**Kick-off: medical delivery hexacopter**

We fly medicines between hospitals and island clinics, and we build and mend our own field equipment. Road and ferry take half a day. We need an electric hexacopter that carries our insulated bag there and sets it down. We will build 40 a year.

**Cargo**
- The bag is given: 460 x 260 x 310 mm, 2 kg empty. Usual contents are 5 kg, at most 11 kg.
- At least 125 mm between bag and ground when standing.
- The pilot releases the bag on command. It must stay attached if power fails. One person must be able to attach it, and to free it, without power.

**Flight**
- 21 minutes with 5 kg, at an average draw of 3 kW.
- Thrust of at least 1.6 times the weight with 11 kg aboard, for gusts at the coast.
- 44.4 V nominal, to suit our chargers.

**Handling**
- Two people lift it: 32 kg at most, with the empty bag.
- It flies from a 3 m square pad.
- It travels, without the bag, in a van bay 1,000 mm wide, 1,200 mm long and 1,300 mm high. Getting it in and out of that size takes no tools.
- Crew can cut all drive power by hand without opening a cover.

**Ground and weather**
- It survives a landing at twice its full weight on one side of its landing gear.
- It works in rain and salt air.

**Upkeep and cost**
- Our technicians replace a blade, a battery or a damaged arm with hand tools.
- Parts and outside work: £9,000 an aircraft at this volume. Processes and suppliers are open.

## Design

## What lifting 11 kg asks

I budget 25.5 kg for the aircraft with its empty bag. With 11 kg inside it weighs 36.5 kg, or 358 N. Three cases size the structure:

- **Full thrust:** 158 N at one rotor, the rating of a 3 kW drive with a 30 inch propeller.
- **Hard landing:** 2 x 358 = 716 N on three legs, 239 N each.
- **Cargo:** bag, contents and carrier pull about 133 N, and twice that when the aircraft climbs at full thrust.

## Six rotors that must fit a van

| Question | Taken | Weighed | Why it loses |
|---|---|---|---|
| Rotors | six arms in one plane | three arms, rotors stacked in pairs | If stacking costs 20 % more power, 21 minutes of hover with 5 kg take 1,344 Wh; the packs hold 1,332 |
| Folding | upward | downward | The middle arms would hit the legs that lean out beneath them |
| Packs | in the fuselage | under the belly | A 78 mm pack would lower the bag to 74 mm above ground |
| Plates | 2.5 mm aluminium, 6.8 kg/m² | 3 mm carbon, about 4.7 kg/m² | Lighter but dearer; open until both are costed, as weight must come off |
| Release | bolt across the load | electromagnet | It drops the bag when power fails |

The rotors stand at x = ±716 mm, and at ±413, ±801 mm. The closest pair is 826 mm apart, so 762 mm propellers clear by 64 mm. The tips span 2,194 x 2,364 mm.

## Thrust from two packs

Two 22.2 V, 30 Ah packs in series hold 44.4 x 30 = 1,332 Wh. Flight at 3 kW for 0.35 h takes 1,050 Wh. Hover with 5 kg needs 50 N a rotor; scaled from 3 kW at 158 N, that is 6 x 3 x (50/158)^1.5 = 3.2 kW, or 1,120 Wh.

The motors drive their propellers directly. Hover with 11 kg needs 60 N a rotor and 6.5 x 60/158 = 2.5 N m; the motor gives 3.5 N m continuously. The packs sag under six motors, so I expect 3,700 rpm where a stiff supply gives 4,300. That leaves 158 x (3,700/4,300)² = 117 N a rotor, 702 N in all.

The lift pulls the lower bearing against a shoulder in the motor base, so the bearing's adhesive doesn't carry it. Each blade pulls about 2.1 kN at rated speed. Hub and hub plate hold its 6 mm pivot at both ends: 2,100/(2 x 28) = 38 MPa in shear. Bending governs, at about 300 MPa; the supplier must confirm the screw's yield.

## An arm that folds but does not rattle

The arm is a 30 x 1.5 mm tube in 7075. At the socket's mouth it sees 158 N x 0.387 m = 61 N m, or 61,000/912 = 67 MPa.

Lift would fold the arm up about a plain hinge pin. A hand-turned union sleeve, M40 x 1.5, therefore draws two faces together, and 0.1 mm of play at the pin lets them close. They take 158 x 0.437 = 69 N m. The faces touch up to 11 mm above the arm's axis and the sleeve pulls 19 mm below it, so its pull is about 69/0.030 = 2.3 kN. An O-ring brakes it. Folded 105°, past upright, the arm leans on a stop and a sprung pin catches it.

Each hinge block stands between two plates whose mid-planes are 47.5 mm apart. The moment of 78 N m becomes about 1.65 kN in each plate, shared by two 4 mm dowels: 66 MPa. Lattice webs carry the end arms' lift to the side webs.

## Legs that clear the bag

Six 20 x 1 mm tubes lean out 21.5° to two skids, 829 mm apart. On a hard landing 239 N acts 209 mm outside the socket's mouth: 50 N m, or 185 MPa in the tube. The bag's lower strap hangs 152 mm above ground.

## A release that needs power only to open

An 8 mm steel bolt passes into the carrier's lug. A spring shoots it, and a ramp lets the lug push it back when the bag is lifted home. A slot in the push rod leaves the servo at rest meanwhile. A cord draws the bolt by hand.

The lug and both bushes press on the bolt with about 326 N in all. At 0.12 friction, plus 10 N of spring, drawing it takes 49 N. On an 8 mm crank that is 0.4 N m, against 0.9 N m rated. The crank draws the bolt 8 x (1 − cos 110°) = 10.7 mm, and the rod's slant adds 0.2 mm; the bolt needs 7 mm to leave the lug.

## Forty a year: no moulds

A £10,000 mould would add £250 to each of a year's 40 covers, so shells are printed.

| Pieces | Material | Process and what it asks |
|---|---|---|
| Main plates | aluminium 6061 | routed; dowel holes reamed |
| Webs, controller tray | phenolic laminate | routed; relieved corners at the tabs |
| Arms, legs, skids, mast, carrier rods | aluminium 7075 tube | sawn, drilled in jigs where needed |
| Hinge parts, motor base, bell cap, leg sockets | aluminium 6061 | turned, then milled |
| Pod, propeller hub, latch fork, leg flanges | aluminium 6061 | milled; inside corners rounded |
| Hub plate, push rod, carrier yoke | aluminium 6061 | laser cut, then reamed |
| Belly rails | aluminium 6061 box | sawn; sleeves stop bolts crushing them |
| Rotor shaft, latch bolt | stainless 303 | turned, ground |
| Covers, battery trays, keel, cages, tees | PA12 | powder printed; 0.3 mm fits |
| Lamp lens | PETG | filament printed |
| Bus bars | copper | sawn, tapped, tinned |

Motor kits, controllers, blades, packs, servo, bearings, connectors and radios are bought.

## Current through a hinge

All six motors at full rating draw about 405 A for seconds. Two 20 x 5 mm bus bars feed six branches of 6 mm² wire. At each hinge the insulated cores lie side by side under a rounded tongue of 12 mm radius. Coils in the tube give the slack for folding. Keyed arm sockets share one pinout.

A red link beside the cover breaks the main circuit. Its leads cross, which keeps their field at the compass on the mast under 0.1 µT an ampere by estimate. At 100 A that may still be 10 µT, so the compass must be checked under load.

## Building and mending

1. Hinge blocks, leg roots, bus bars, webs and trays go on the lower plate.
2. Every cable lug is screwed down from above; then the top plate closes.
3. Legs, arms with motors, avionics, cover and packs follow.
4. Propellers go on after the motor order is checked.
5. The latch is set on the bench and fitted last, with its servo and keel.

A blade comes off with its pivot screw, and a pack lifts out under a hood with two thumb screws. For an arm, the plug's contacts come out, the cores draw back through the hinge, and the hinge pin is punched out.

## Check against the brief

| Target | Verdict |
|---|---|
| 11 kg payload | latch bolt at 266 x 8.2/50 = 44 MPa and arm tube at 67 MPa, both well below yield; carrier and straps to be load-tested, then flown |
| 21 min with 5 kg | 3 kW missed by estimate: hover takes 3.2 kW, so 21 minutes use 84 % of the energy; to be tested once the aircraft is lighter |
| Thrust 1.6 x weight | 702/358 = 1.96 by estimate; to be tested |
| 44.4 V | met in flight, 2 x 22.2 V; missed at the chargers, as each pack comes out at 22.2 V: the 44.4 V packs asked for below must replace them |
| 32 kg | 25.5 kg budgeted; the metal parts may bring it to about 28.8 kg; to be weighed |
| 3 m pad | met, 2,194 x 2,364 mm |
| Van bay, no tools | met, about 862 x 1,080 x 1,140 mm, blades folded toward the arm roots |
| Bag fits, 125 mm clear | met, 152 mm under the strap |
| Holds without power; attached and freed by hand | met by layout; forces to be tested |
| Sets the bag down on command | servo has the torque, but the bag falls 152 mm and lands at 1.7 m/s: you must tell us whether the medicines bear that; if they don't, a lowering device is needed |
| Power cut by hand | met with the rotors at rest, red link; missed while they turn, as the blades bar the way to it: the transmitter must also open a latching main contactor that can break 405 A, and its place, well away from the compass, is still to be worked out |
| Landing on one side | tube at 185 MPa; whole leg to be drop-tested |
| Rain, salt air | gasket, drains, anodising; to be tested |
| Hand-tool repairs | blade and pack met; arm change to be tried |
| £9,000 | not costed; served by aluminium and phenolic sheet, and by printing without moulds; all parts and outside work to be priced before release |

Weak spots, and what must change:

- At 28.8 kg the thrust ratio falls to 1.8, and 21 minutes with 5 kg take about 98 % of the packs' energy, which leaves no reserve. The metal parts must shed 4.6 kg, and whatever the contactor, any lowering device and the changes below add, until the aircraft with its empty bag is down to 24.2 kg, as 3 kW lifts only 6 x 158 x (3/18)^(2/3) = 287 N; whether they can is still to be worked out.
- The packs are in series, so losing one stops every motor. Two 44.4 V, 15 Ah packs in parallel, each behind its own diode and both behind the red link, must replace them, so that either can land the aircraft; their new leads must be laid so that the field at the compass stays small.
- The six motor branches have no fuses of their own. Each needs one at the bus bar that carries its speed controller's 120 A peaks, yet blows on a short before the 6 mm² wire burns. Its type and place are still to be worked out, as on the right only about 30 mm of lead lies between the bar's lug and the arm socket.
- The sleeve is only hand-tight, so its hold under vibration needs proving. Preloading it to 2.3 kN takes about 12 N m at 0.12 friction; if a hand can't reach that, it needs a larger grip. A sprung catch must keep it from turning until a hand frees it. How finely that catch must be notched is still to be worked out: from one of the sleeve's 14 flutes to the next it already backs off by 1.5/14 = 0.11 mm.
- If the latch jams just as the crank leaves dead centre, the rod's pull rises far above the usual 49 N. The printed servo hanger has to be tested for this.
- Control after losing a rotor is unproven. It must be tested over empty ground; if it fails, a parachute is needed, within the same weight.

The model that follows has none of these changes yet. Please hold its release until packs, fuses, sleeve catch, contactor, weight and the bag's fall are put right, and all parts and outside work are priced. Flights near people wait for the rotor test as well.

design.py (build123d, millimetres) builds the pieces and their assembly, and ends with product, the parts list, where each made piece names the folder of its shop programs. Its other words: bodies: what moves as one, the first standing still; joins: how the copies of a body hold; joints: a tree, each at 0 in the pose drawn; stops: copies that meet at the end of a range; loops: pins that close a linkage; followers: pushed along until they touch; springs: their two ends; cables: drawn only; order: each copy with the way it comes from, and how far; show: about six seconds of the product at work; carries: the load of its use; yearly: how many are made in a year; spec: the ratings, loads, sizes and flows of such a product; drives: what moves each axis; tools: tool points with their payload; balances: it walks, flies, swims or balances; tolerances: datums, sizes and fits that matter, by piece. Part 1 of 4:

FILE: design.py
"""Cargo hexacopter with folding arms, skid gear and a servo release for a medical bag."""
from math import acos, asin, cos, degrees, pi, radians, sin, tan

from build123d import *


# ---- Frame
PLATE_T = 2.5
WEB_T = 3  # these are phenolic laminate
GAP = 45
Z_BELLY = 600
Z_FLOOR = Z_BELLY + PLATE_T
Z_ARM = Z_FLOOR + GAP / 2
Z_ROOF = Z_FLOOR + GAP
Z_DECK = Z_ROOF + PLATE_T
STRUT_X, STRUT_PITCH = 191, 325
STRUT_BACK = 53  # from a hinge block's face to its strut
END_HEADING = 65
ARM_LENGTH = 472  # from a hinge block's face to its rotor
LOBE_HALF, LOBE_LENGTH = 25, 80
WAIST = (174, 170)  # deepest part of the scallop between two arms
NOSE_Y, NOSE_HALF, NOSE_BLEND = 262, 80, (124, 275)
SLOTS = [((118, 165), (146, 235)), ((150, 62), (134, 108))]
SLOT_W = 24
BAY_HALF, BAY_FROM, BAY_TO, BAY_R = 76, 92, 249.5, 4  # battery openings
SIDE_WEB_X, SIDE_WEB_HALF = 80.5, 248
BULKHEAD_Y, END_WEB_Y, END_WEB_HALF = 87.5, 253.5, 74
SIDE_TABS, CROSS_TABS = (-210, -130, 130, 210), (-45, 45)
TAB_W, TAB_H, TAB_PLAY, RELIEF_R = 16, 2.3, 0.2, 1.6
BULKHEAD_ARCH = (62, 31)  # open below, so that it drops over the battery leads
ARM_WEB_AT, ARM_WEB_HEADING, ARM_WEB_HALF, ARM_WEB_PLAY = (126, 256.5), 51, 65, 0.05  # lattice webs take an end arm's lift to the side web
LATTICE_PITCH, LATTICE_BAR, LATTICE_CHORD, LATTICE_R = 30, 5, 7, 3.5
FLOOR_DRAIN, DRAIN_D = (32, 185), 5.5
POSTS = [(78.5, 252.5), (92, 190), (92, 105)]
POST_D = 6
CLEAR = {3: 3.4, 4: 4.5, 5: 5.5, 6: 6.6}
PRESS_NUT = {3: (4.25, 6.3, 1.5), 4: (5.4, 7.9, 2), 5: (6.4, 8.7, 2)}  # self-clinching nuts: hole, body, height
M4_WASHER, M6_WASHER = (4.3, 9, 0.8), (6.4, 12, 1.6)

# ---- Arm hinge: x runs outward from the block's face
BLOCK_L, BLOCK_HALF, BLOCK_FLANGE = 74, 22, 10
BLOCK_WALL, BLOCK_INNER_R = (11, 19), 5.5
BLOCK_SQUARE, BLOCK_FRONT = 30, 5.5
BLOCK_WINDOWS, BLOCK_WINDOW, WINDOW_R = (-53, -23), (20, 28), 4.5
BLOCK_THREAD = 12
DOWEL_X, DOWEL_D, DOWEL_L, DOWEL_DRILL = -23, 4, 8, (3.75, 0.6)  # two dowels into each plate place the block and take the arm's shear
SPIGOT_D, JOINT_X, WIRE_BORE = 38, 35, 14
PIN_X, PIN_Z, PIN_D, PIN_L, PIN_SPOT, PIN_PRESS = 26, 11, 5, 26, 8, 0.02  # the hinge folds upward
PIN_PLAY = 0.1  # lets the joint faces close, so that the pin carries nothing in flight
TONGUE_W, TONGUE_TOP, TONGUE_R, KNUCKLE_R, HINGE_PLAY = 16, 5, 6.5, 8.9, 0.05
CORE_D, SIGNAL_D = 4.6, 2.5  # 6 mm2 silicone wire, and the throttle lead
FORMER_R, TONGUE_UNDER = 12, 2.35  # the tongue's belly bends the bare cores at three diameters' radius
CHANNEL_FLOOR, CHANNEL_R, WIRE_WINDOW_H = -14, 4.2, 10  # room for the cores to bow, clear of the joint faces
LOCK_D, LOCK_PITCH, LOCK_END, LOCK_TRAVEL = 40, 1.5, 14, 48  # M40 x 1.5 on the block: the sleeve is a union nut that draws the socket's collar to it
RELIEF_FROM, RELIEF_TO, RELIEF_D = 2, 5.5, 37
LOCK_RING, LOCK_SQUEEZE = 2, 0.1  # an O-ring in the relief brakes the sleeve's last turns, so that it can't shake loose
COLLAR_END, SLEEVE_GAP, SLEEVE_THREAD, SLEEVE_BORE, SLEEVE_LEAD = 41, 0.5, 16.5, 38.4, (0.3, 1.1)
SLEEVE_D, SLEEVE_L, SLEEVE_NOSE = 45, 46, (4, 2)
FLUTES, FLUTE_D, FLUTE_DEPTH, FLUTE_L = 14, 6, 0.8, 29
SOCKET_D, SOCKET_END, TUBE_FROM, SOCKET_PLAY = 35, 85, 40, 0.2
TUBE_D, TUBE_WALL, BOND = 30, 1.5, 0.1
PEG_X, PEG_D, PEG_L, PEG_HOLE, PEG_SINK = 74, 4, 4, 4.1, 0.2  # bright set screws peg the bonded tube, sunk so that the sleeve passes over them
FOLD, STOP_Z, STOP_FLAT = 105, 17.5, 11.5  # past upright, so that a folded arm leans on its stop
STOP_X = round(PIN_X - TONGUE_TOP / sin(radians(FOLD)) + (STOP_Z - PIN_Z) / tan(radians(FOLD)), 2)
CATCH_R, CATCH_ANGLE, CATCH_NOTCH, CATCH_PLAY = 6.8, -52, 4, 0.15  # a sprung pin in the tongue drops into a notch of one cheek when the arm is up; a finger frees it
CATCH_BODY, CATCH_PIN, CATCH_STROKE = (4, 11), 2.8, 2.5
CABLE_BUSH = (12, 14.3, 14)
COIL_FROM, COIL_R, COIL_PITCH, COIL_TURNS = 62, 7, 85, 4  # the cores lie coiled in the tube: 43 mm of slack, of which the fold takes 18

# ---- Pod: origin on the rotor axis at the height of the arm
POD_D, POD_TOP, POD_BELLY, POD_BOTTOM, POD_STEP_X = 88, 6, -19, -26, -18
POD_FRONT, POD_FRONT_HALF = -46.5, 26
NECK_D, NECK_END, NECK_SEAT = 37, -97, -50
RIB_HALF, RIB_BOTTOM, RIB_R = 23, -7, 6.5
NECK_GROOVES, NECK_GROOVE_W, NECK_GROOVE_Z = (-73, -64, -55), 4, 17
CLAMP_SCREWS = [(x, y) for x in (-91, -81) for y in (-19.5, 19.5)]
CLAMP_SEAT, SLIT_W, SLIT_SAW, SLIT_END = 4.5, 1.5, 50, (-75, 38)
CAVITY_D, CAVITY_FLOOR, POD_BOSS_D, CAVITY_R = 82, -17, 11, 4.5
POD_WIRE_Z, LAMP_WIRE_X = -5, -35
LAMP_GROMMET_BORE = 1.5  # it grips the lamp's lead, so that rain in the pod leaves by the drains
POD_PEG_X, POD_DRAINS = -58, [(0, -35.5), (0, 35.5)]  # the peg keeps the rotor upright on its tube
FIN_GROOVES, FIN_GROOVE_W = (-18.5, -12.5, -6.5, 6.5, 12.5, 18.5), 4
MOTOR_PCD = 77
CAGE_PCD, CAGE_SCREW_ANGLES = 74, (-65, 0, 65)
LENS_SCREWS = [(-42, -16), (-42, 16)]
LENS_THREAD = 8
ESC_D, ESC_H, ESC_PEGS, ESC_PEG = 60, 15, [(-12, 0), (22, 0)], (3, 3)
PHASE_X, PHASE_PLUG, PHASE_TOP, PHASE_PINS, PHASE_PIN = 24, (9, 26), 8, (-7, 0, 7), (4, 10)  # the motor plugs into its controller as it is set down
CAGE_T, CAGE_SPAN, CAGE_BARS, CAGE_BAR_ARC = 3, 58, (-52, -26, 0, 26, 52), 12
CAGE_BAR, CAGE_RIM, CAGE_RIM_Z, CAGE_FOOT, CAGE_FOOT_SPAN = (61, 65), (59, 72), (35, 41), (32, 44), 73
LENS_X, LENS_SIZE, LENS_WALL, LENS_EAR = -33, (26, 26, 14), 2, 2.5
LAMP_BOARD, LAMP_DROP, BOARD_T = (22, 20), 3, 1.6

# ---- Motor, inside
BASE_PILOT_D, BASE_BOTTOM, BASE_FLANGE_TOP, BASE_TOP = 65.8, 4.5, 12, 37
BASE_SHOULDER_D, STATOR_BORE, BASE_BORE = 36, 32, 21
VENTS, VENT_D, VENT_PCD = 8, 12, 50
BEARING, BEARING_BOND, JOURNAL_PLAY = (12, 24, 6), 0.03, 0.01  # 6901: the standing rings are bonded in, the shaft slides through by hand
RACES, BALL_ROW = (15.8, 16.2), (1.8, 0.1)  # the balls are drawn as a bead on the outer ring, with its room in the inner
PRELOAD_SPRING, PRELOAD_H = (12.2, 18, 0.2), 0.8  # a wave spring under the bell preloads the pair with 25 N
STATOR_D, STATOR_Z, STATOR_H, STATOR_SLOTS, TOOTH_W = 81, 15, 20, 36, 2.8
STATOR_YOKE, STATOR_HUB_D, WINDING, END_TURN = (23, 27), 37, (27, 38.8), 2.5
BELL_D, RING_BORE, RING_Z, POLES, MAGNET = 88.6, 85.6, 13, 42, (2, 5)
CAP_SPIGOT_Z, CAP_UNDER, CAP_RIM, CAP_TOP, CAP_BOSS_D, CAP_RECESS_D = 35.6, 38.8, 41.5, 44, 34, 82
CAP_WINDOWS, CAP_WINDOW_D, CAP_WINDOW_PCD = 6, 16, 58
SHAFT_SEAT_D, SHAFT_PRESS, SHAFT_HEAD_D, SHAFT_HEAD_H, SHAFT_END = 14, 0.04, 18, 2, 0.5
SHIM, CLIP_T, CLIP_GROOVE, CLIP_SLOT = (12.1, 16, 1), 1, 11.5, 1.1  # groove for a DIN 471 12 x 1 circlip
CLIP_LUG, CLIP_BACK, CLIP_GAP, CLIP_EYE = 3.3, 1.8, 3.3, 1.7
Z_CLIP = BASE_BOTTOM - SHIM[2]

# ---- Propeller, 30 x 8 inch
PROP_D, PIVOT_X = 762, 24
HUB_SIZE, HUB_BASE, HUB_POST_HALF = (78, 32), 10, 10.8
HUB_SCREWS = [(x, y) for x in (-5, 5) for y in (-11.5, 11.5)]
HUB_SEAT = 11
ROOT_R, ROOT_T, ROOT_L, BLADE_WASHER = 13, 8.1, 22, (6.4, 18, 1.6)
WAVE_WASHER, WAVE_GAP = (6.4, 12, 0.5), 0.7  # 1.3 high when free, it presses on the blade, which then stays where it is put; drawn flat
PIVOT_D, PIVOT_PLAY, PIVOT_SEAT = 6, 0.03, 4  # hub and plate share each blade's pull of 2.1 kN
PIVOT_POSITION = 0.025  # tolerance zone of each pivot's seat
HUB_H = HUB_BASE + ROOT_T + 2 * BLADE_WASHER[2] + WAVE_GAP
HUB_PLATE = (86, 32, 4)
BLADE_ROWS = [(18, 25, 0, 8), (36, 33, 8, 8), (70, 56, 17, 7.5), (110, 66, 14, 6.5), (170, 62, 10, 5), (240, 50, 7, 4),
              (305, 37, 6, 3), (342, 25, 5, 2), (PROP_D / 2 - PIVOT_X, 10, 5, 1)]  # station, chord, twist, thickness
PROP_ANGLES = (100, 32, 113, 15, 53, 145)

# ---- Landing gear
SPLAY, STRUT_D, STRUT_WALL = 21.5, 20, 1
STRUT_DROP = 16  # how far under the plate a strut's axis passes the middle of its flange
FLANGE, FLANGE_T, FLANGE_R, FLANGE_SCREWS = 40, 6, 5, (-5.5, 9)
ROOT_X = (FLANGE_T - STRUT_DROP) * tan(radians(SPLAY))
STRUT_SOCKET_D, STRUT_SEAT, STRUT_SOCKET_END, ROOT_THREAD, ROOT_SINK = 25, 16, 50, 11, 11.2
STRUT_LUG, STRUT_LUG_R, STRUT_SCREW_X, STRUT_SLIT_X = (19, 12, 12), 4, 15.5, 30.5  # reach, width, height
FOAM_BORE, FOAM_D, FOAM_L, FOAM_Y = 19.4, 33, 140, (-160, 160, 448)
SKID_Z = FOAM_D / 2
SKID_X = STRUT_X + (Z_BELLY - STRUT_DROP - SKID_Z) * tan(radians(SPLAY))
SKID_FROM, SKID_TO = -365, 545
TEE_D, TEE_L, TEE_H, TEE_SEAT, PRINT_PLAY = 26, 40, 45, 12, 0.3
STRUT_L = round((Z_BELLY - FLANGE_T - SKID_Z) / cos(radians(SPLAY)) - STRUT_SEAT - TEE_SEAT, 1)
TIP_COLLAR, TIP_R, TIP_ANGLE, TIP_STRAIGHT = 20, 150, 36, 10

# ---- Fuselage
HOOD_HALF, HOOD_TOP_HALF, HOOD_BULGE, HOOD_END, HOOD_LEAN = 85, 78, 83.5, 258, 7
HOOD_HIGH, HOOD_LOW, HOOD_LIP, WALL = 54, 37, 2, 2
HOOD_SCREW_X, HOOD_SCREW_Z, HOOD_SEAT_Y, HOOD_KNOB, HOOD_INSERT = 67, 19, 252.5, (8, 6), 6
COVER_HALF, COVER_END, COVER_CHAMFER, COVER_EAR, EAR_T, EAR_W = 54, 88, 5, (60, 72), 3, 10
COVER_LAP = 6.5  # each hood slides under a lip of the cover, which sheds the rain and holds it down
GASKET_T, GASKET_GAP, GASKET_IN, GASKET_OUT = 1.5, 1, 0.5, 1  # foam under cover and hoods, squeezed by a third
PACK, PACK_FROM, PACK_GRIP = (146, 146, 78), 95, (90, 28, 16)
TRAY_T, TRAY_HALF, TRAY_FROM, TRAY_TO, TRAY_LIP = 4, 78.5, 89.5, 249, 8
GUIDE_H, GUIDE_W, GUIDE_TAPER, GUIDE_X, GUIDE_Y = 44.5, 16, 12, 55, (108, 232)  # ramps centre the pack before it reaches its socket
TOWER, TOWER_TAPER, BOLT_SINK = (12, 7.5, 81), (5.5, 10), 0.5  # the rail bolts' heads lie under the face that the pack stands on
PACK_STRAPS, PACK_STRAP_W, WEBBING_T = (145, 195), 20, 1.5
PACK_SOCKET, PACK_POLE_X, PACK_POLE_Z, PACK_SOCKET_SCREW_X = (68, 14, 22), 22, 16, 10
LINK_X, LINK_Y, LINK_SOCKET, LINK_BAR = -70, 45, (18, 30), (18, 112, 17)
LINK_DROP, LINK_SCREWS, LINK_SCREW_DROP, LINK_HOLE = 18.5, (-5, 5), 9, 19  # the sockets stand on the side web; the deck lifts off over them
LINK_TAB, LINK_TAB_DROP, LINK_TERMINAL, LINK_LUG_ANGLE = (17, 13, 5), 16, 19, 50
SENSOR_RING, SENSOR_BORE = (26, 8, 32), 14  # a feed lug passes through it
ARM_SOCKETS, ARM_SOCKET, ARM_SOCKET_SCREW, ARM_SOCKET_T, ARM_PLUG = (-45, 0, 45), (18, 11), 14, 5, (26, 20, 14)
ARM_PLUG_NOSE = (15, 8)
BUS_X, BUS, BUS_POST_H, BUS_POST_THREAD = 22, (20, 136, 5), 10, 4
BUS_POSTS, BUS_LUGS, BUS_FEED_Y, BUS_TAPS = (-47.5, 32), (15, 5), -57, (-20.5, -12.5, -4.5)
LUG_REACH, LUG_T, FEED_LUG_REACH, FEED_LUG_T, TAP_LUG_REACH, TAP_LUG_T = 18, 1.2, 19, 2, 15, 0.8
FUSE_HOLDER, FUSE_X, FUSE_Y = (10, 42, 10), (68, 57, 46), 26  # one fuse at the plus bar for each converter
ISOLATOR, ISOLATOR_PORTS = (14, 22, 7), [(-90, 0, 3.5), (180, 0, 3.5)]  # in the data lead of the near pack, the upper one of the series
ISOLATOR_AT = (52, (WEB_T + ISOLATOR[1]) / 2 - BULKHEAD_Y)  # against the bulkhead
FC_DAMPER, DAMPER_H, FC_TRAY, FC = (32, 25), 8, (76, 62, 2), (50, 56, 20)
STUD_L = 4  # the studs of dampers and board posts end flush with their nuts, clear of the link's lugs and leads
PORT, THROTTLE_PITCH = (6.5, 2, 4.5), 9  # latching sockets on the controller and the radios, each given by side, place along it and height
FC_PORTS = {**{(s, k): (90 * s, s * k * THROTTLE_PITCH, 12) for s in (1, -1) for k in (-1, 0, 1)}, "near pack": (90, -18, 12), "current": (-90, 18, 12),
            "avionics": (0, -18, 14), "backup": (0, 0, 14), "servo": (0, 18, 14), "receiver": (180, -18, 6), "release": (180, -4, 6), "latch": (180, 4, 6),
            "radio": (180, 18, 6), "switch": (180, -12, 14), "far pack": (180, 0, 14), "satellite": (180, 12, 14)}
RADIO_PORTS, RECEIVER_PORTS = [(0, 2, 7), (0, -16, 7)], [(0, -7, 5), (0, 0, 5), (0, 7, 5)]
POWER_BOARD, POWER_BOARD_Y, POWER_HOLE, POWER_POST_H = (96, 52), -59, (44, 21), 6
POWER_CHANNELS, POWER_INLET, POWER_OUTLET = {"avionics": -27, "backup": 0, "servo": 27}, (-7, 21), (6, 21)
RADIO, RADIO_AT, RECEIVER, RECEIVER_AT = (52, 30, 12), (-20, 66), (24, 36, 9), (30, 66)
SIGNAL_SLOT_X, SIGNAL_SLOT, DECK_WIRE_Y, KEEL_WIRE_Y, WIRE_HOLE = 45, (10, 44), 41, 24, 10
GROMMET_LIP, GROMMET_BORE, ENTRY_HOLE = 1.5, 7, 6
MAST_FOOT, MAST_D, MAST_WALL, MAST_L, MAST_SEAT, MAST_STUD = (30, 3, 14, 25), 8, 1, 78, 8, 10
GNSS_BOX, GNSS_BOSS, GNSS_MODULE, GNSS_SCREWS = (40, 46, 21), (13, 10), (26, 36, 8), [(-15.5, 18.5), (15.5, -18.5)]
GNSS_WIRE = (-14.5, 10)
ANTENNA = (26, 54, 29, 8)
WHIP_AT, GNSS_ENTRY, ARMING_AT = (-40, 78), (-8, 46), (45, 32)
AERIAL_AT, AERIAL = (44, 76), (6, 75)  # the control aerials hang in the nylon keel, under all the metal
HARNESS_D, HARNESS_X, HARNESS_RUN, BANDS, BAND = 11, 150, (85, 215), (110, 150, 190), (11, 12, 19)

# ---- Release, inside
RAIL, RAIL_WALL, RAIL_X, RAIL_L = (30, 20), 1.5, 70, 496
RAIL_BOLT_X, RAIL_BOLTS, CROSS_Y, CROSS_BOLT_X = 68, (120, 220), 233, 40
SIDE_SCREWS, SIDE_HOLES, SIDE_PILOT = (-206, -109), (21, 54), 2.8  # mounting points for other carriers in each rail's outer wall
CROSS_L = 2 * RAIL_X - RAIL[0]
Z_RAIL = Z_BELLY - RAIL[1]
HANGER_BOLT_X = 13
CRUSH_D, CRUSH_BORE, CRUSH_HOLE = 8, 5.5, 8.1  # sleeves that keep the bolts from crushing the rails
KEEL, KEEL_R, KEEL_EAR_T, KEEL_BOLT_Y, SADDLE_Y = (112, 320, 86), 8, 3, 70, 115
FUNNEL, FUNNEL_THROAT, FUNNEL_H, SADDLE_LIFT = (42, 30), (20.6, 12.6), 20, 0.9  # the carrier can be lifted past the bolt before the saddles stop it
Z_BOLT, BOLT_D, BOLT_PLAY, BOLT_TIP, BOLT_TAIL, BOLT_PIVOT, BOLT_FLAT = 549, 8, 0.03, 2, -80, -69, 1.6
RAMP, BOLT_LAND, BOLT_SHOULDER, BOLT_EYE, CORD_D = 30, 1, -51, (-76, 1), 1.5  # the rising lug pushes the ramped bolt back, and a spring shoots it
LATCH_FLANGE, LATCH_HALF, LATCH_Y, LATCH_BOTTOM, LATCH_GAP, LATCH_THROAT, LATCH_MOUTH = (42, 12), 8, (-50, 14), 532, 10.6, 566, 3
LATCH_WINDOW, LATCH_WINDOW_H, LATCH_WINDOW_R, BOLT_BUSH = (-42, -14), 23, 3.2, (8, 10, 8)
COLLAR, COLLAR_PIN, COLLAR_Y = (8, 16, 8), 3, LATCH_WINDOW[1] - 4  # the collar takes the spring and stops the bolt on the fork
LATCH_SPRING, LATCH_SPRING_L = (0.7, 10.5, 6, 35), LATCH_WINDOW[1] - COLLAR[2] - LATCH_WINDOW[0]  # wire, outside, coils, free: 6 N shut, 10 N open
SENSOR_L, SENSOR_GAP = 26, 0.6  # it sees the steel collar when the bolt is home; set and locked on the bench
PULL_AT, PULL_KNOB, PULL_HOLE = (-140, 545), (14, 6.5, 14), 6  # a cord draws the bolt by hand, without power; its rubber knob plugs into the keel
SERVO_Y, CRANK, SERVO_SWING = -205, 8, 110  # shut, the crank stands on dead centre
LINK_L, LINK_W, LINK_T, LINK_PIN, LINK_SHOULDER = BOLT_PIVOT - SERVO_Y - CRANK, 10, 4, 4, 5
LINK_SLOT, LINK_PLAY = 11, 0.3  # the spring keeps the bolt's pin at the slot's end; the slot lets the lug push the bolt back with the servo at rest
Z_LINK = Z_BOLT - BOLT_FLAT - LINK_SHOULDER
Z_SERVO = Z_LINK - 16.6
SERVO_BOX, Z_SERVO_BOX, ROD_WINDOW = (84, 84, 61), 495, (-5, 36)
CHEEK_T, CHEEK_W, CHEEK_Y, HANGER_HALF, HANGER_T = 4, 30, -22, 25, 4
CHEEK_SCREWS, CHEEK_BOSS = [(CHEEK_Y + y, z) for y, z in ((0, 507), (-7, 548), (7, 548))], 10
SERVO_EARS = [(x, y) for x in (-34.85, 14.65) for y in (-5, 5)]  # standard 40 x 20 servo

# ---- Cargo
BAG, BAG_Z, BAG_R, BAG_EDGE, BAG_WALL = (260, 460, 310), 155, 22, 10, 25
Z_LID = BAG_Z + BAG[2]
LID_H, ZIP_H, BAND_Z, BAND_W, STRAP_W = 25, 6, 365, 38, 25
BAR_Y, BAR_W, BAR_T, BAR_GUIDE, BAR_CHEEK = 160, 42, 8, (4, 25), 7
ROD_X, Z_ROD, ROD_D, ROD_WALL = 45, 484, 12, 1.5
YOKE_T, YOKE_BEAM, YOKE_EYE_R, LUG_HALF, YOKE_R = 10, 12, 9, 10, 4
LUG_BUSH, LUG_BEVEL = (10, 14, 10), 7  # an oiled bronze eye, and a bevelled top that finds the fork
LUG_EYE = Z_BOLT - Z_ROD - (LUG_BUSH[0] - BOLT_D + BOLT_PLAY) / 2
LUG_TOP = LUG_EYE + LUG_BUSH[1] / 2 + LUG_BEVEL
BUCKLE = (49, 31, 8)
POCKET, POCKET_Z, ZIP_PULL, ZIP_PULL_X = (200, 160, 1), 15, (12, 26, 3), 20  # a stitched label pocket on the near end, and the zip's pull

LOW = (Align.CENTER, Align.CENTER, Align.MIN)
HIGH = (Align.CENTER, Align.CENTER, Align.MAX)


def polar(r, angle):
    return r * cos(radians(angle)), r * sin(radians(angle))


def corners(x, y):
    return [(-x, -y), (x, -y), (x, y), (-x, y)]


def outline(points, plane=Plane.XZ):
    """A closed polygon as a sketch; on XZ it is the half section of a turned piece."""
    with BuildSketch(plane) as sketch:
        with BuildLine():
            Polyline(*points, close=True)
        make_face()
    return sketch.sketch


def sector(radii, start, end, z=0):
    """Part of a ring about z."""
    with BuildSketch(Plane.XY.offset(z)) as sketch:
        with BuildLine():
            for r in radii:
                CenterArc((0, 0), r, start, end - start)
            for angle in (start, end):
                Line(*[polar(r, angle) for r in radii])
        make_face()
    return sketch.sketch


# Each arm: its strut's place and its heading, counted anticlockwise from the right
STATIONS = [((STRUT_X, 0), 0), ((STRUT_X, STRUT_PITCH), END_HEADING), ((-STRUT_X, STRUT_PITCH), 180 - END_HEADING),
            ((-STRUT_X, 0), 180), ((-STRUT_X, -STRUT_PITCH), 180 + END_HEADING), ((STRUT_X, -STRUT_PITCH), -END_HEADING)]
ARMS = [Location((*at, Z_ARM), heading) * Pos(STRUT_BACK, 0, 0) for at, heading in STATIONS]
FRONT_HOLES = [(-BLOCK_FRONT, y) for y in (-BLOCK_SQUARE / 2, BLOCK_SQUARE / 2)]
FLANGE_HOLES = [(x - STRUT_BACK, y) for x, y in corners(BLOCK_SQUARE / 2, BLOCK_SQUARE / 2)]
REAR_HOLES = [(x, y) for x, y in FLANGE_HOLES if x < -STRUT_BACK]
THROUGH_HOLES = [(x, y) for x, y in FLANGE_HOLES if x > -STRUT_BACK]  # the strut leans under these, so their bolts come from above
TAPPED_HOLES = FRONT_HOLES + REAR_HOLES
DOWEL_HOLES = [(DOWEL_X, y) for _, y in FRONT_HOLES]
ARM_WEBS = [Location((sx * ARM_WEB_AT[0], sy * ARM_WEB_AT[1], 0), sx * sy * ARM_WEB_HEADING) for sx, sy in corners(1, 1)]
AERIAL_HOLES = [(s * AERIAL_AT[0], s * AERIAL_AT[1]) for s in (1, -1)]
MOTOR_HOLES = [polar(MOTOR_PCD / 2, 45 + 90 * k) for k in range(4)]
VENT_HOLES = [polar(VENT_PCD / 2, 360 * (k + 0.5) / VENTS) for k in range(1, VENTS - 1)]  # the phase plug takes the place of two
CAGE_HOLES = [polar(CAGE_PCD / 2, a) for a in CAGE_SCREW_ANGLES]
POST_HOLES = [p for post in POSTS for p in corners(*post)]
TRAY_BOLTS = [(s * RAIL_BOLT_X, y) for s in (-1, 1) for y in RAIL_BOLTS] + [(s * CROSS_BOLT_X, CROSS_Y) for s in (-1, 1)]
BUS_POST_HOLES = [(s * BUS_X, s * y) for s in (1, -1) for y in BUS_POSTS]
BUS_HOLES = [y + dy for y in ARM_SOCKETS for dy in BUS_LUGS]
POWER_POSTS = [(x, y + POWER_BOARD_Y) for x, y in corners(*POWER_HOLE)]
KEEL_HOLES, FORK_HOLES = corners(RAIL_BOLT_X, KEEL_BOLT_Y), [(s * HANGER_BOLT_X, 0) for s in (1, -1)]
PRESS_NUTS = corners(*COVER_EAR) + corners(*FC_DAMPER) + POWER_POSTS


def on_plan(place, x, y):
    point = (place * Pos(x, y, 0)).position
    return point.X, point.Y


def block_holes(holes):
    return [on_plan(arm, x, y) for arm in ARMS for x, y in holes]


# ======================================================================== Frame
def tab_slot():
    """Square ends for the tab to bear on, with room for the cutter at each corner."""
    length, width = TAB_W + TAB_PLAY, WEB_T + TAB_PLAY
    with BuildSketch() as slot:
        Rectangle(length, width)
        with Locations(*corners(length / 2 - RELIEF_R, width / 2)):
            Circle(RELIEF_R)
    return slot.sketch


def plate_blank():
    """The six-lobed outline that both plates share, with its lightening and tab slots and the holes for the hinge blocks."""
    (middle, end), slot = ARMS[:2], tab_slot()
    with BuildSketch() as blank:
        with BuildLine():
            Line(on_plan(middle, 0, 0), on_plan(middle, 0, LOBE_HALF))
            ThreePointArc(on_plan(middle, 0, LOBE_HALF), WAIST, on_plan(end, -LOBE_LENGTH, -LOBE_HALF))
            Polyline(*[on_plan(end, x, y) for x, y in ((-LOBE_LENGTH, -LOBE_HALF), (0, -LOBE_HALF), (0, LOBE_HALF), (-LOBE_LENGTH, LOBE_HALF))])
            ThreePointArc(on_plan(end, -LOBE_LENGTH, LOBE_HALF), NOSE_BLEND, (NOSE_HALF, NOSE_Y))
            Polyline((NOSE_HALF, NOSE_Y), (0, NOSE_Y), (0, 0), on_plan(middle, 0, 0))
        make_face()
        for a, b in SLOTS:
            SlotCenterPoint((Vector(a) + Vector(b)) / 2, b, SLOT_W, mode=Mode.SUBTRACT)
        mirror(about=Plane.YZ)
        mirror(about=Plane.XZ)
        with Locations(*[(s * SIDE_WEB_X, y) for s in (-1, 1) for y in SIDE_TABS]):
            add(slot, rotation=90, mode=Mode.SUBTRACT)
        with Locations(*[(x, s * y) for x in CROSS_TABS for y in (BULKHEAD_Y, END_WEB_Y) for s in (-1, 1)]):
            add(slot, mode=Mode.SUBTRACT)
        with Locations(*[web * Pos(x, 0) for web in ARM_WEBS for x in CROSS_TABS]):
            add(slot, mode=Mode.SUBTRACT)
        with Locations(*block_holes(DOWEL_HOLES)):
            Circle((DOWEL_D + HINGE_PLAY) / 2, mode=Mode.SUBTRACT)
        with Locations(*block_holes(FRONT_HOLES + FLANGE_HOLES)):
            Circle(CLEAR[4] / 2, mode=Mode.SUBTRACT)
    return blank.sketch


def make_lower_plate():
    with BuildPart() as plate:
        extrude(plate_blank(), PLATE_T, dir=(0, 0, 1))
        with Locations(*[(s * x, s * y) for s in (-1, 1) for x, y in TRAY_BOLTS], (-CROSS_BOLT_X, 0), (CROSS_BOLT_X, 0)):
            Hole(CLEAR[4] / 2)
        with Locations(*POST_HOLES, *BUS_POST_HOLES):
            Hole(CLEAR[3] / 2)
        with Locations(*KEEL_HOLES):
            Hole(PRESS_NUT[4][0] / 2)
        with Locations(*FORK_HOLES):
            Hole(PRESS_NUT[5][0] / 2)
        with Locations((0, KEEL_WIRE_Y), (0, -KEEL_WIRE_Y)):
            Hole(WIRE_HOLE / 2)
        with Locations(*AERIAL_HOLES):
            Hole(CLEAR[6] / 2)
        with Locations(*corners(*FLOOR_DRAIN)):
            Hole(DRAIN_D / 2)
    return plate.part


def make_top_plate():
    with BuildPart() as plate:
        extrude(plate_blank(), PLATE_T, dir=(0, 0, 1))
        with BuildSketch():
            with Locations(*[(0, s * (BAY_FROM + BAY_TO) / 2) for s in (-1, 1)]):
                RectangleRounded(2 * BAY_HALF, BAY_TO - BAY_FROM, BAY_R)
            with Locations((-SIGNAL_SLOT_X, 0), (SIGNAL_SLOT_X, 0)):
                SlotOverall(SIGNAL_SLOT[1], SIGNAL_SLOT[0], rotation=90)
            with Locations((0, DECK_WIRE_Y)):
                SlotOverall(2 * WIRE_HOLE, WIRE_HOLE)
            with Locations((LINK_X, -LINK_Y), (LINK_X, LINK_Y)):
                RectangleRounded(LINK_HOLE, LINK_HOLE, 3.5)
        extrude(amount=PLATE_T, mode=Mode.SUBTRACT)
        with Locations(*POST_HOLES):
            Hole(CLEAR[3] / 2)
        with Locations(*PRESS_NUTS):
            Hole(PRESS_NUT[3][0] / 2)
    return plate.part


def web_blank(half, tabs, tab_w=TAB_W):
    """An upright web lying flat, with relieved tabs for both plates."""
    with BuildSketch() as blank:
        Rectangle(2 * half, GAP)
        with Locations(*[(x, 0) for x in tabs]):
            Rectangle(tab_w, GAP + 2 * TAB_H)
        with Locations(*[(x + dx, y) for x in tabs for dx, y in corners(tab_w / 2 + RELIEF_R, GAP / 2)]):
            Circle(RELIEF_R, mode=Mode.SUBTRACT)
    return blank.sketch


def make_side_web():
    with BuildPart() as web:
        extrude(web_blank(SIDE_WEB_HALF, SIDE_TABS), WEB_T / 2, both=True)
        with BuildSketch():
            with Locations(*[(x, 0) for x in ARM_SOCKETS]):
                RectangleRounded(ARM_SOCKET[0] + 0.4, ARM_SOCKET[1] + 0.4, 2)
        extrude(amount=WEB_T, both=True, mode=Mode.SUBTRACT)
        with Locations(*[(x + s * ARM_SOCKET_SCREW, 0) for x in ARM_SOCKETS for s in (-1, 1)]):
            Hole(CLEAR[3] / 2)
        with Locations(*[(s * LINK_Y + x, Z_DECK - LINK_SCREW_DROP - Z_ARM) for x in LINK_SCREWS for s in (-1, 1)]):
            Hole(CLEAR[3] / 2)
    return web.part


def make_bulkhead():
    with BuildPart() as web:
        extrude(web_blank(SIDE_WEB_X - WEB_T / 2 - TAB_PLAY, CROSS_TABS), WEB_T / 2, both=True)
        with BuildSketch():
            with Locations((0, -GAP / 2)):
                RectangleRounded(BULKHEAD_ARCH[0], 2 * BULKHEAD_ARCH[1], 6)
        extrude(amount=WEB_T, both=True, mode=Mode.SUBTRACT)
    return web.part


def make_end_web():
    with BuildPart() as web:
        extrude(web_blank(END_WEB_HALF, CROSS_TABS), WEB_T / 2, both=True)
    return web.part


def make_arm_web():
    rise, half = GAP / 2 - LATTICE_CHORD, LATTICE_PITCH - LATTICE_BAR
    with BuildPart() as web:
        extrude(web_blank(ARM_WEB_HALF, CROSS_TABS, TAB_W + TAB_PLAY - ARM_WEB_PLAY), WEB_T / 2, both=True)
        with BuildSketch() as windows:
            for x, turn in ((-LATTICE_PITCH, 0), (0, 180), (LATTICE_PITCH, 0)):
                with Locations(Location((x, 0), turn)):
                    Polygon((-half, -rise), (half, -rise), (0, rise), align=None)
            fillet(windows.vertices(), LATTICE_R)
        extrude(amount=WEB_T, both=True, mode=Mode.SUBTRACT)
    return web.part


# ======================================================================== Arm hinge
CATCH_AT = polar(CATCH_R, CATCH_ANGLE)  # from the pin
NOTCH_ANGLE = CATCH_ANGLE + FOLD + degrees(asin(((CATCH_NOTCH - CATCH_PIN) / 2 - CATCH_PLAY) / CATCH_R))


def channel_section():
    """The open channel in the spigot, seen along the arm: the tongue above, the cores below."""
    with BuildSketch() as section:
        with Locations((0, CHANNEL_FLOOR)):
            RectangleRounded(TONGUE_W + 2 * HINGE_PLAY, LOCK_D + CHANNEL_R, CHANNEL_R, align=(Align.CENTER, Align.MIN))
    return section.sketch


def make_hinge_block():
    pin_side = Plane(origin=(PIN_X, 0, PIN_Z), x_dir=(1, 0, 0), z_dir=(0, -1, 0))
    land, crest, relief = SPIGOT_D / 2, LOCK_D / 2, RELIEF_D / 2
    with BuildPart() as block:
        with BuildSketch():
            Rectangle(BLOCK_FLANGE, 2 * BLOCK_HALF, align=(Align.MAX, Align.CENTER))
            Rectangle(BLOCK_L, 2 * BLOCK_WALL[1], align=(Align.MAX, Align.CENTER))
            with Locations((-BLOCK_FLANGE, 0)):
                RectangleRounded(2 * BLOCK_L, 2 * BLOCK_WALL[0], BLOCK_INNER_R, align=(Align.MAX, Align.CENTER), mode=Mode.SUBTRACT)
        extrude(amount=GAP / 2, both=True)
        with BuildSketch(Plane.XZ):
            with Locations(*[(x, 0) for x in BLOCK_WINDOWS]):
                RectangleRounded(*BLOCK_WINDOW, WINDOW_R)
        extrude(amount=BLOCK_HALF, both=True, mode=Mode.SUBTRACT)
        revolve(outline([(0, 0), (0, crest), (RELIEF_FROM, crest), (RELIEF_FROM, relief), (RELIEF_TO, relief), (RELIEF_TO, crest), (LOCK_END - 1, crest),
                         (LOCK_END, land), (JOINT_X - 0.4, land), (JOINT_X, land - 0.4), (JOINT_X, 0)]), Axis.X)
        with Locations(Plane.YZ):
            Hole(WIRE_BORE / 2)
        # The channel's back wall stops the folded arm
        extrude(Plane.YZ.offset(STOP_X) * channel_section(), JOINT_X, dir=(1, 0, 0), mode=Mode.SUBTRACT)
        with BuildSketch(pin_side):
            Rectangle(2 * KNUCKLE_R, 2 * KNUCKLE_R, align=Align.MIN)
            Circle(KNUCKLE_R, mode=Mode.SUBTRACT)
        extrude(amount=SPIGOT_D, both=True, mode=Mode.SUBTRACT)
        with Locations((PIN_X - STOP_FLAT, 0, STOP_Z)):
            Box(2 * STOP_FLAT, SPIGOT_D, SPIGOT_D, align=(Align.MIN, Align.CENTER, Align.MIN), mode=Mode.SUBTRACT)
        with BuildSketch(pin_side):
            SlotCenterPoint(polar(KNUCKLE_R, NOTCH_ANGLE), polar(CATCH_R, NOTCH_ANGLE), CATCH_NOTCH)
        extrude(amount=-SPIGOT_D, mode=Mode.SUBTRACT)
        with Locations(pin_side):
            Hole((PIN_D - PIN_PRESS) / 2)
        with Locations(pin_side.offset(PIN_L), pin_side.offset(-PIN_L)):
            Cylinder(PIN_SPOT / 2, PIN_L, mode=Mode.SUBTRACT)
        with Locations(*THROUGH_HOLES):
            Hole(CLEAR[4] / 2)
        for face in (Plane.XY.offset(GAP / 2), Plane.XY.rotated((180, 0, 0)).offset(GAP / 2)):
            with Locations(face):
                with Locations(*TAPPED_HOLES):
                    Hole(2, BLOCK_THREAD)
                with Locations(*DOWEL_HOLES):
                    Hole((DOWEL_D - PIN_PRESS) / 2, DOWEL_L - PLATE_T)
                    Hole(DOWEL_DRILL[0] / 2, DOWEL_L - PLATE_T + DOWEL_DRILL[1])
    return block.part


def tongue_profile():
    """Seen from the side, about the pin: a flat back for the stop, a round nose and the belly for the cores."""
    under, root = TONGUE_UNDER - PIN_Z, JOINT_X - PIN_X
    reach = FORMER_R - TONGUE_R
    slant = degrees(asin((FORMER_R + under) / reach))
    back = degrees(acos(TONGUE_TOP / TONGUE_R))
    with BuildSketch() as profile:
        with BuildLine():
            nose = CenterArc((0, 0), TONGUE_R, 90 + back, 90 + slant - back)
            belly = CenterArc(polar(reach, slant), FORMER_R, 180 + slant, 90 - slant)
            Polyline(belly @ 1, (root, under), (root, TONGUE_TOP), nose @ 0)
        make_face()
    return profile.sketch


def make_tube_socket():
    collar, seat = SPIGOT_D / 2, (TUBE_D + BOND) / 2
    with BuildPart() as socket:
        revolve(outline([(JOINT_X, 0), (JOINT_X, collar), (COLLAR_END, collar), (COLLAR_END, SOCKET_D / 2), (SOCKET_END - 0.5, SOCKET_D / 2),
                         (SOCKET_END, SOCKET_D / 2 - 0.5), (SOCKET_END, seat + 0.5), (SOCKET_END - 0.5, seat), (TUBE_FROM, seat), (TUBE_FROM, 0)]), Axis.X)
        with BuildSketch(Plane.YZ.offset(JOINT_X)):
            with Locations((0, TONGUE_UNDER)):
                RectangleRounded(TONGUE_W, WIRE_WINDOW_H, CHANNEL_R, align=(Align.CENTER, Align.MAX))
        extrude(amount=TUBE_FROM - JOINT_X, mode=Mode.SUBTRACT)
        with BuildSketch(Plane.XZ):
            with Locations((PIN_X, PIN_Z)):
                add(tongue_profile())
                Circle((PIN_D + PIN_PLAY) / 2, mode=Mode.SUBTRACT)
                with Locations(CATCH_AT):
                    Circle((CATCH_BODY[0] + HINGE_PLAY) / 2, mode=Mode.SUBTRACT)
        extrude(amount=TONGUE_W / 2, both=True)
        with Locations(Plane.XZ):
            with Locations((PEG_X, 0)):
                Hole(PEG_D / 2)
    return socket.part


def make_catch_body():
    """Its mouth lies on z = 0."""
    with BuildPart() as body:
        Cylinder(CATCH_BODY[0] / 2, CATCH_BODY[1], align=HIGH)
        Hole((CATCH_PIN + HINGE_PLAY) / 2, 0.6)
        with Locations((0, 0, -0.6)):
            Cylinder(CATCH_PIN / 2 + 0.3, CATCH_BODY[1] - 1.2, align=HIGH, mode=Mode.SUBTRACT)
    return body.part


def make_catch_pin():
    """Pressed in flush, as the cheek holds it while the arm is out."""
    with BuildPart() as pin:
        Cylinder(CATCH_PIN / 2, CATCH_STROKE + 0.6, align=HIGH)
        fillet(pin.edges().sort_by(Axis.Z)[-1], 0.5)
        with Locations((0, 0, -CATCH_STROKE - 0.6)):
            Cylinder(CATCH_PIN / 2 + 0.27, 2, align=HIGH)
    return pin.part


def sleeve_bore():
    """Diameter and depth from the mouth: lead-in, the O-ring's seat, thread, plain bore and the shoulder that pulls."""
    mouth, start, shoulder, neck = RELIEF_D + 2 * LOCK_RING * (1 - LOCK_SQUEEZE), RELIEF_TO - SLEEVE_GAP, COLLAR_END - SLEEVE_GAP, SOCKET_D + SOCKET_PLAY
    return [(mouth + 2 * SLEEVE_LEAD[0], 0), (mouth, SLEEVE_LEAD[1]), (mouth, start), (LOCK_D, start), (LOCK_D, SLEEVE_THREAD), (SLEEVE_BORE, SLEEVE_THREAD),
            (SLEEVE_BORE, shoulder), (neck + 0.6, shoulder), (neck, shoulder + 0.3), (neck, SLEEVE_L)]


def make_lock_sleeve():
    outer = SLEEVE_D / 2
    with BuildPart() as sleeve:
        revolve(outline([(outer - SLEEVE_NOSE[1], SLEEVE_L), (outer, SLEEVE_L - SLEEVE_NOSE[0]), (outer, 0.4), (outer - 0.4, 0), *[(d / 2, z) for d, z in sleeve_bore()]]), Axis.Z)
        with PolarLocations(outer + FLUTE_D / 2 - FLUTE_DEPTH, FLUTES):
            Cylinder(FLUTE_D / 2, FLUTE_L, align=LOW, mode=Mode.SUBTRACT)
    return sleeve.part


def make_arm_tube():
    with BuildPart() as tube:
        with BuildSketch(Plane.YZ.offset(TUBE_FROM)):
            Circle(TUBE_D / 2)
            Circle(TUBE_D / 2 - TUBE_WALL, mode=Mode.SUBTRACT)
        extrude(amount=ARM_LENGTH + NECK_SEAT - TUBE_FROM)
        with Locations(Plane.XZ):
            with Locations((PEG_X, 0)):
                Hole(PEG_HOLE / 2)
        with Locations((ARM_LENGTH + POD_PEG_X, 0, 0)):
            Cylinder(PEG_HOLE / 2, TUBE_D, align=HIGH, mode=Mode.SUBTRACT)
    return tube.part


# ======================================================================== Pod
def pod_plan():
    """The cup's outline: a circle drawn out to the flat that carries the neck."""
    with BuildSketch() as plan:
        with BuildLine():
            cup = CenterArc((0, 0), POD_D / 2, -120, 240)
            Polyline(cup @ 1, (POD_FRONT, POD_FRONT_HALF), (POD_FRONT, -POD_FRONT_HALF), cup @ 0)
        make_face()
    return plan.sketch


def pod_cavity():
    with BuildSketch() as cavity:
        Circle(CAVITY_D / 2)
        with Locations(*MOTOR_HOLES):
            Circle(POD_BOSS_D / 2, mode=Mode.SUBTRACT)
        fillet([v for v in cavity.vertices() if abs(v.Y) > 1], CAVITY_R)
    return cavity.sketch


def neck_section():
    """The tube socket with a rib on each side for the clamp screws."""
    with BuildSketch() as section:
        Circle(NECK_D / 2)
        with Locations((0, RIB_BOTTOM)):
            Rectangle(2 * (RIB_HALF + RIB_R), POD_TOP - RIB_BOTTOM, align=(Align.CENTER, Align.MIN))
        fillet([v for v in section.vertices() if abs(v.X) < RIB_HALF], RIB_R)
        Rectangle(2 * RIB_HALF, 2 * NECK_D, mode=Mode.INTERSECT)
    return section.sketch


def make_pod_body():
    mouth = Plane.YZ.offset(NECK_END)
    with BuildPart() as pod:
        extrude(Pos(0, 0, POD_BOTTOM) * pod_plan(), POD_TOP - POD_BOTTOM, dir=(0, 0, 1))
        with Locations((POD_STEP_X, 0, POD_BELLY)):
            Box(POD_D, 2 * POD_D, POD_D, align=(Align.MAX, Align.CENTER, Align.MAX), mode=Mode.SUBTRACT)
        with Locations(*[(0, y, POD_BELLY) for y in FIN_GROOVES]):
            Box(2 * POD_D, FIN_GROOVE_W, POD_D, align=HIGH, mode=Mode.SUBTRACT)
        extrude(mouth * neck_section(), POD_FRONT - NECK_END, dir=(1, 0, 0))
        with Locations(*[(x, 0, NECK_GROOVE_Z) for x in NECK_GROOVES]):
            Box(NECK_GROOVE_W, NECK_D, NECK_D, align=LOW, mode=Mode.SUBTRACT)
        extrude(Pos(0, 0, CAVITY_FLOOR) * pod_cavity(), POD_TOP - CAVITY_FLOOR, dir=(0, 0, 1), mode=Mode.SUBTRACT)
        with BuildSketch(mouth):
            Circle((TUBE_D + HINGE_PLAY) / 2)
        extrude(amount=NECK_SEAT - NECK_END, mode=Mode.SUBTRACT)
        with BuildSketch(mouth):
            with Locations((0, POD_WIRE_Z)):
                Circle(WIRE_BORE / 2)
        extrude(amount=-NECK_END - ESC_D / 2, mode=Mode.SUBTRACT)
        with BuildSketch():
            for s in (-1, 1):
                SlotCenterPoint((NECK_END, s * SLIT_END[1]), (SLIT_END[0], s * SLIT_END[1]), SLIT_SAW)
        extrude(amount=SLIT_W / 2, both=True, mode=Mode.SUBTRACT)
        with Locations(*CLAMP_SCREWS):
            Hole(1.5)
            Cylinder(CLEAR[3] / 2, NECK_D, align=LOW, mode=Mode.SUBTRACT)
        with Locations(*[(x, y, CLAMP_SEAT) for x, y in CLAMP_SCREWS]):
            Cylinder(3, NECK_D, align=LOW, mode=Mode.SUBTRACT)
        with Locations(*MOTOR_HOLES, *POD_DRAINS, (LAMP_WIRE_X, 0)):
            Hole(CLEAR[4] / 2)
        with Locations((POD_PEG_X, 0, 0)):
            Cylinder(PEG_D / 2, NECK_D, align=HIGH, mode=Mode.SUBTRACT)
        with Locations(*[(x, y, POD_BELLY) for x, y in MOTOR_HOLES if x > 0]):
            Cylinder(4, NECK_D, align=HIGH, mode=Mode.SUBTRACT)
        with Locations(*[(x, y, POD_BOTTOM) for x, y in CAGE_HOLES]):
            Cylinder(1.5, CAVITY_FLOOR - POD_BOTTOM, align=LOW, mode=Mode.SUBTRACT)
        with Locations(*[(x, y, POD_BELLY) for x, y in LENS_SCREWS]):
            Cylinder(1.5, LENS_THREAD, align=LOW, mode=Mode.SUBTRACT)
        with Locations(*[(x, y, CAVITY_FLOOR) for x, y in ESC_PEGS]):
            Hole((ESC_PEG[0] + BOND) / 2, ESC_PEG[1] + 0.5)
    return pod.part


def make_cage():
    bottom = POD_BOTTOM - CAGE_T
    with BuildPart() as cage:
        with BuildSketch(Plane.XZ.rotated((0, 0, -CAGE_SPAN))):
            with Locations((sum(CAGE_RIM) / 2, sum(CAGE_RIM_Z) / 2)):
                RectangleRounded(CAGE_RIM[1] - CAGE_RIM[0], CAGE_RIM_Z[1] - CAGE_RIM_Z[0], 2.5)
        revolve(axis=Axis.Z, revolution_arc=2 * CAGE_SPAN)
        for a in CAGE_BARS:
            extrude(sector(CAGE_BAR, a - CAGE_BAR_ARC / 2, a + CAGE_BAR_ARC / 2, bottom), CAGE_RIM_Z[0] + 2 - bottom, dir=(0, 0, 1))
            extrude(sector((CAGE_FOOT[0], CAGE_BAR[1]), a - CAGE_BAR_ARC / 2, a + CAGE_BAR_ARC / 2, bottom), CAGE_T, dir=(0, 0, 1))
            extrude(sector((POD_D / 2 + PRINT_PLAY, CAGE_BAR[1]), a - CAGE_BAR_ARC / 2, a + CAGE_BAR_ARC / 2, bottom), 2 * CAGE_T, dir=(0, 0, 1))
        extrude(sector((CAGE_RIM[0], CAGE_BAR[1]), -CAGE_SPAN, CAGE_SPAN, bottom), 2 * CAGE_T, dir=(0, 0, 1))
        extrude(sector(CAGE_FOOT, -CAGE_FOOT_SPAN, CAGE_FOOT_SPAN, bottom), CAGE_T, dir=(0, 0, 1))
        with Locations(*CAGE_HOLES):
            Hole(CLEAR[3] / 2)
    return cage.part


def make_lamp_lens():
    length, width, height = LENS_SIZE
    with BuildPart() as lens:
        with Locations((LENS_X, 0, 0)):
            Box(*LENS_SIZE, align=HIGH)
        fillet(lens.edges().filter_by(Axis.Z) + lens.edges().group_by(Axis.Z)[0], 2.5)
        with BuildSketch():
            SlotCenterPoint((LENS_SCREWS[0][0], 0), LENS_SCREWS[0], 7.5)
        extrude(amount=-LENS_EAR)
        with Locations((LENS_X, 0, 0)):
            Box(LAMP_BOARD[0] + PRINT_PLAY, LAMP_BOARD[1] + PRINT_PLAY, LAMP_DROP + BOARD_T, align=HIGH, mode=Mode.SUBTRACT)
            Box(LAMP_BOARD[0] - 2, LAMP_BOARD[1] - 2, height - LENS_WALL, align=HIGH, mode=Mode.SUBTRACT)
        with Locations(*LENS_SCREWS):
            Hole(CLEAR[3] / 2)
    return lens.part


def make_lamp_board():
    with BuildPart() as board:
        Box(*LAMP_BOARD, BOARD_T, align=LOW)
    return board.part

def make_speed_controller():
    with BuildPart() as unit:
        Cylinder(ESC_D / 2, ESC_H, align=LOW)
        chamfer(unit.edges().filter_by(GeomType.CIRCLE), 0.5)
        with Locations(*ESC_PEGS):
            Cylinder(ESC_PEG[0] / 2, ESC_PEG[1], align=HIGH)
        with Locations(*[(PHASE_X, y, ESC_H) for y in PHASE_PINS]):
            CounterSinkHole(PHASE_PIN[0] / 2, PHASE_PIN[0] / 2 + 0.8, PHASE_PIN[1] + 1, 90)
    return unit.part


def phase_plug_plan(grow=0):
    with BuildSketch() as plan:
        with Locations((PHASE_X, 0)):
            SlotOverall(PHASE_PLUG[1] + grow, PHASE_PLUG[0] + grow, rotation=90)
    return plan.sketch


def make_phase_plug():
    face = CAVITY_FLOOR + ESC_H + 0.5
    with BuildPart() as plug:
        extrude(Pos(0, 0, face) * phase_plug_plan(2), BASE_BOTTOM - face, dir=(0, 0, 1))
        extrude(Pos(0, 0, BASE_BOTTOM) * phase_plug_plan(), PHASE_TOP - BASE_BOTTOM, dir=(0, 0, 1))
        with Locations(*[(PHASE_X, y, face) for y in PHASE_PINS]):
            Cylinder(PHASE_PIN[0] / 2, PHASE_PIN[1], align=HIGH)
        chamfer(plug.edges().group_by(Axis.Z)[0], 0.6)
    return plug.part


# ======================================================================== Motor
def make_motor_base():
    seat, wide = (BEARING[1] + BEARING_BOND) / 2, BEARING[2]
    with BuildPart() as base:
        revolve(outline([(seat + 0.4, BASE_BOTTOM), (BASE_PILOT_D / 2, BASE_BOTTOM), (BASE_PILOT_D / 2, POD_TOP), (POD_D / 2, POD_TOP), (POD_D / 2, BASE_FLANGE_TOP - 0.5),
                         (POD_D / 2 - 0.5, BASE_FLANGE_TOP), (BASE_SHOULDER_D / 2, BASE_FLANGE_TOP), (BASE_SHOULDER_D / 2, STATOR_Z), ((STATOR_BORE - HINGE_PLAY) / 2, STATOR_Z),
                         ((STATOR_BORE - HINGE_PLAY) / 2, BASE_TOP - 0.5), (STATOR_BORE / 2 - 0.5, BASE_TOP), (seat + 0.4, BASE_TOP), (seat, BASE_TOP - 0.4), (seat, BASE_TOP - wide),
                         (BASE_BORE / 2, BASE_TOP - wide), (BASE_BORE / 2, BASE_BOTTOM + wide), (seat, BASE_BOTTOM + wide), (seat, BASE_BOTTOM + 0.4)]), Axis.Z)
        with Locations(*VENT_HOLES):
            Hole(VENT_D / 2)
        extrude(phase_plug_plan(BOND), BASE_FLANGE_TOP, dir=(0, 0, 1), mode=Mode.SUBTRACT)
        with Locations(*MOTOR_HOLES):
            Hole(2)
    return base.part


def make_bell_cap():
    spigot, bore = (RING_BORE - HINGE_PLAY) / 2, SHAFT_SEAT_D / 2
    with BuildPart() as cap:
        revolve(outline([(bore, CAP_UNDER), (CAP_RECESS_D / 2, CAP_UNDER), (CAP_RECESS_D / 2, CAP_SPIGOT_Z), (spigot - 0.4, CAP_SPIGOT_Z), (spigot, CAP_SPIGOT_Z + 0.4), (spigot, CAP_UNDER),
                         (BELL_D / 2, CAP_UNDER), (BELL_D / 2, CAP_RIM - 1), (BELL_D / 2 - 1, CAP_RIM), (CAP_BOSS_D / 2, CAP_TOP), (bore + 0.3, CAP_TOP), (bore, CAP_TOP - 0.3)]), Axis.Z)
        with PolarLocations(CAP_WINDOW_PCD / 2, CAP_WINDOWS):
            Hole(CAP_WINDOW_D / 2)
        with Locations(*HUB_SCREWS):
            Hole(1.5)
    return cap.part


def make_rotor_shaft():
    journal, seat, top = (BEARING[0] - JOURNAL_PLAY) / 2, (SHAFT_SEAT_D + SHAFT_PRESS) / 2, CAP_TOP + SHAFT_HEAD_H
    with BuildPart() as shaft:
        revolve(outline([(0, SHAFT_END), (journal - 0.5, SHAFT_END), (journal, SHAFT_END + 0.5), (journal, CAP_UNDER), (seat - 0.2, CAP_UNDER), (seat, CAP_UNDER + 0.6), (seat, CAP_TOP),
                         (SHAFT_HEAD_D / 2, CAP_TOP), (SHAFT_HEAD_D / 2, top - 0.4), (SHAFT_HEAD_D / 2 - 0.4, top), (0, top)]), Axis.Z)
        with BuildSketch(Plane.XY.offset(Z_CLIP)):
            Circle(seat)
            Circle(CLIP_GROOVE / 2, mode=Mode.SUBTRACT)
        extrude(amount=-CLIP_SLOT, mode=Mode.SUBTRACT)
    return shaft.part


def make_stator_core():
    with BuildPart() as core:
        with BuildSketch():
            Circle(STATOR_YOKE[1])
            Circle(STATOR_YOKE[0], mode=Mode.SUBTRACT)
            with PolarLocations(STATOR_YOKE[1] - 1, STATOR_SLOTS):
                Rectangle(STATOR_D / 2 - STATOR_YOKE[1] + 0.5, TOOTH_W, align=(Align.MIN, Align.CENTER))
            with PolarLocations(STATOR_D / 2 - 0.1, STATOR_SLOTS):
                Rectangle(1.3, 2 * TOOTH_W, align=(Align.MAX, Align.CENTER))
            with PolarLocations(STATOR_BORE / 2, 6):
                Rectangle(STATOR_YOKE[0] - STATOR_BORE / 2 + 1, 4, align=(Align.MIN, Align.CENTER))
            Circle(STATOR_HUB_D / 2)
            Circle(STATOR_BORE / 2, mode=Mode.SUBTRACT)
        extrude(amount=STATOR_H)
    return core.part


def make_stator_winding():
    with BuildPart() as winding:
        with Locations((0, 0, -END_TURN)):
            Cylinder(WINDING[1], STATOR_H + 2 * END_TURN, align=LOW)
        Hole(WINDING[0])
        with PolarLocations(WINDING[0] - 1, STATOR_SLOTS):
            Box(WINDING[1] - WINDING[0] + 2, TOOTH_W, STATOR_H, align=(Align.MIN, Align.CENTER, Align.MIN), mode=Mode.SUBTRACT)
    return winding.part


def make_magnet_ring():
    with BuildPart() as ring:
        with Locations((0, 0, RING_Z)):
            Cylinder(BELL_D / 2, CAP_UNDER - RING_Z, align=LOW)
        Hole(RING_BORE / 2)
        with BuildSketch(Plane.XY.offset(STATOR_Z)):
            with PolarLocations(RING_BORE / 2 - MAGNET[0], POLES):
                Rectangle(MAGNET[0] + 0.5, MAGNET[1], align=(Align.MIN, Align.CENTER))
        extrude(amount=STATOR_H)
    return ring.part


# ======================================================================== Propeller
def make_propeller_hub():
    with BuildPart() as hub:
        with BuildSketch():
            SlotOverall(*HUB_SIZE)
        extrude(amount=HUB_BASE)
        Box(2 * HUB_POST_HALF, HUB_SIZE[1], HUB_H, align=LOW)
        Cylinder((SHAFT_HEAD_D + BOND) / 2, SHAFT_HEAD_H + 0.3, align=LOW, mode=Mode.SUBTRACT)
        with Locations(*[(x, y, HUB_H) for x, y in HUB_SCREWS]):
            CounterBoreHole(CLEAR[3] / 2, 3, HUB_H - HUB_SEAT)
        with Locations((-PIVOT_X, 0, HUB_BASE), (PIVOT_X, 0, HUB_BASE)):
            CounterBoreHole(2.5, PIVOT_D / 2, PIVOT_SEAT)
    return hub.part


def make_hub_plate():
    with BuildPart() as plate:
        with BuildSketch():
            SlotOverall(*HUB_PLATE[:2])
        extrude(amount=HUB_PLATE[2])
        with Locations((-PIVOT_X, 0), (PIVOT_X, 0)):
            Hole(PIVOT_D / 2)
    return plate.part


def blade_section(station, chord, twist, thickness):
    """An airfoil across the blade, its nose toward +y and raised by the twist."""
    sweep_back = 0.25 * max(chord - BLADE_ROWS[0][1], 0)
    with BuildSketch(Plane.YZ.offset(station)) as section:
        with BuildLine(Location((-sweep_back, 0), twist)):
            nose, tail = (chord / 2, 0), (-chord / 2, 0)
            Spline(nose, (0.35 * chord, 0.46 * thickness), (0, 0.5 * thickness), tail)
            Spline(tail, (0, -0.36 * thickness), (0.35 * chord, -0.38 * thickness), nose)
        make_face()
    return section.sketch


def make_blade():
    with BuildPart() as blade:
        loft([blade_section(*row) for row in BLADE_ROWS])
        with BuildSketch():
            Circle(ROOT_R)
            Rectangle(ROOT_L, 2 * ROOT_R, align=(Align.MIN, Align.CENTER))
        extrude(amount=ROOT_T / 2, both=True)
        Hole((PIVOT_D + BOND) / 2)
    return blade.part


def make_reverse_blade():
    with BuildPart() as blade:
        add(mirror(make_blade(), Plane.XZ, mode=Mode.PRIVATE))
    return blade.part
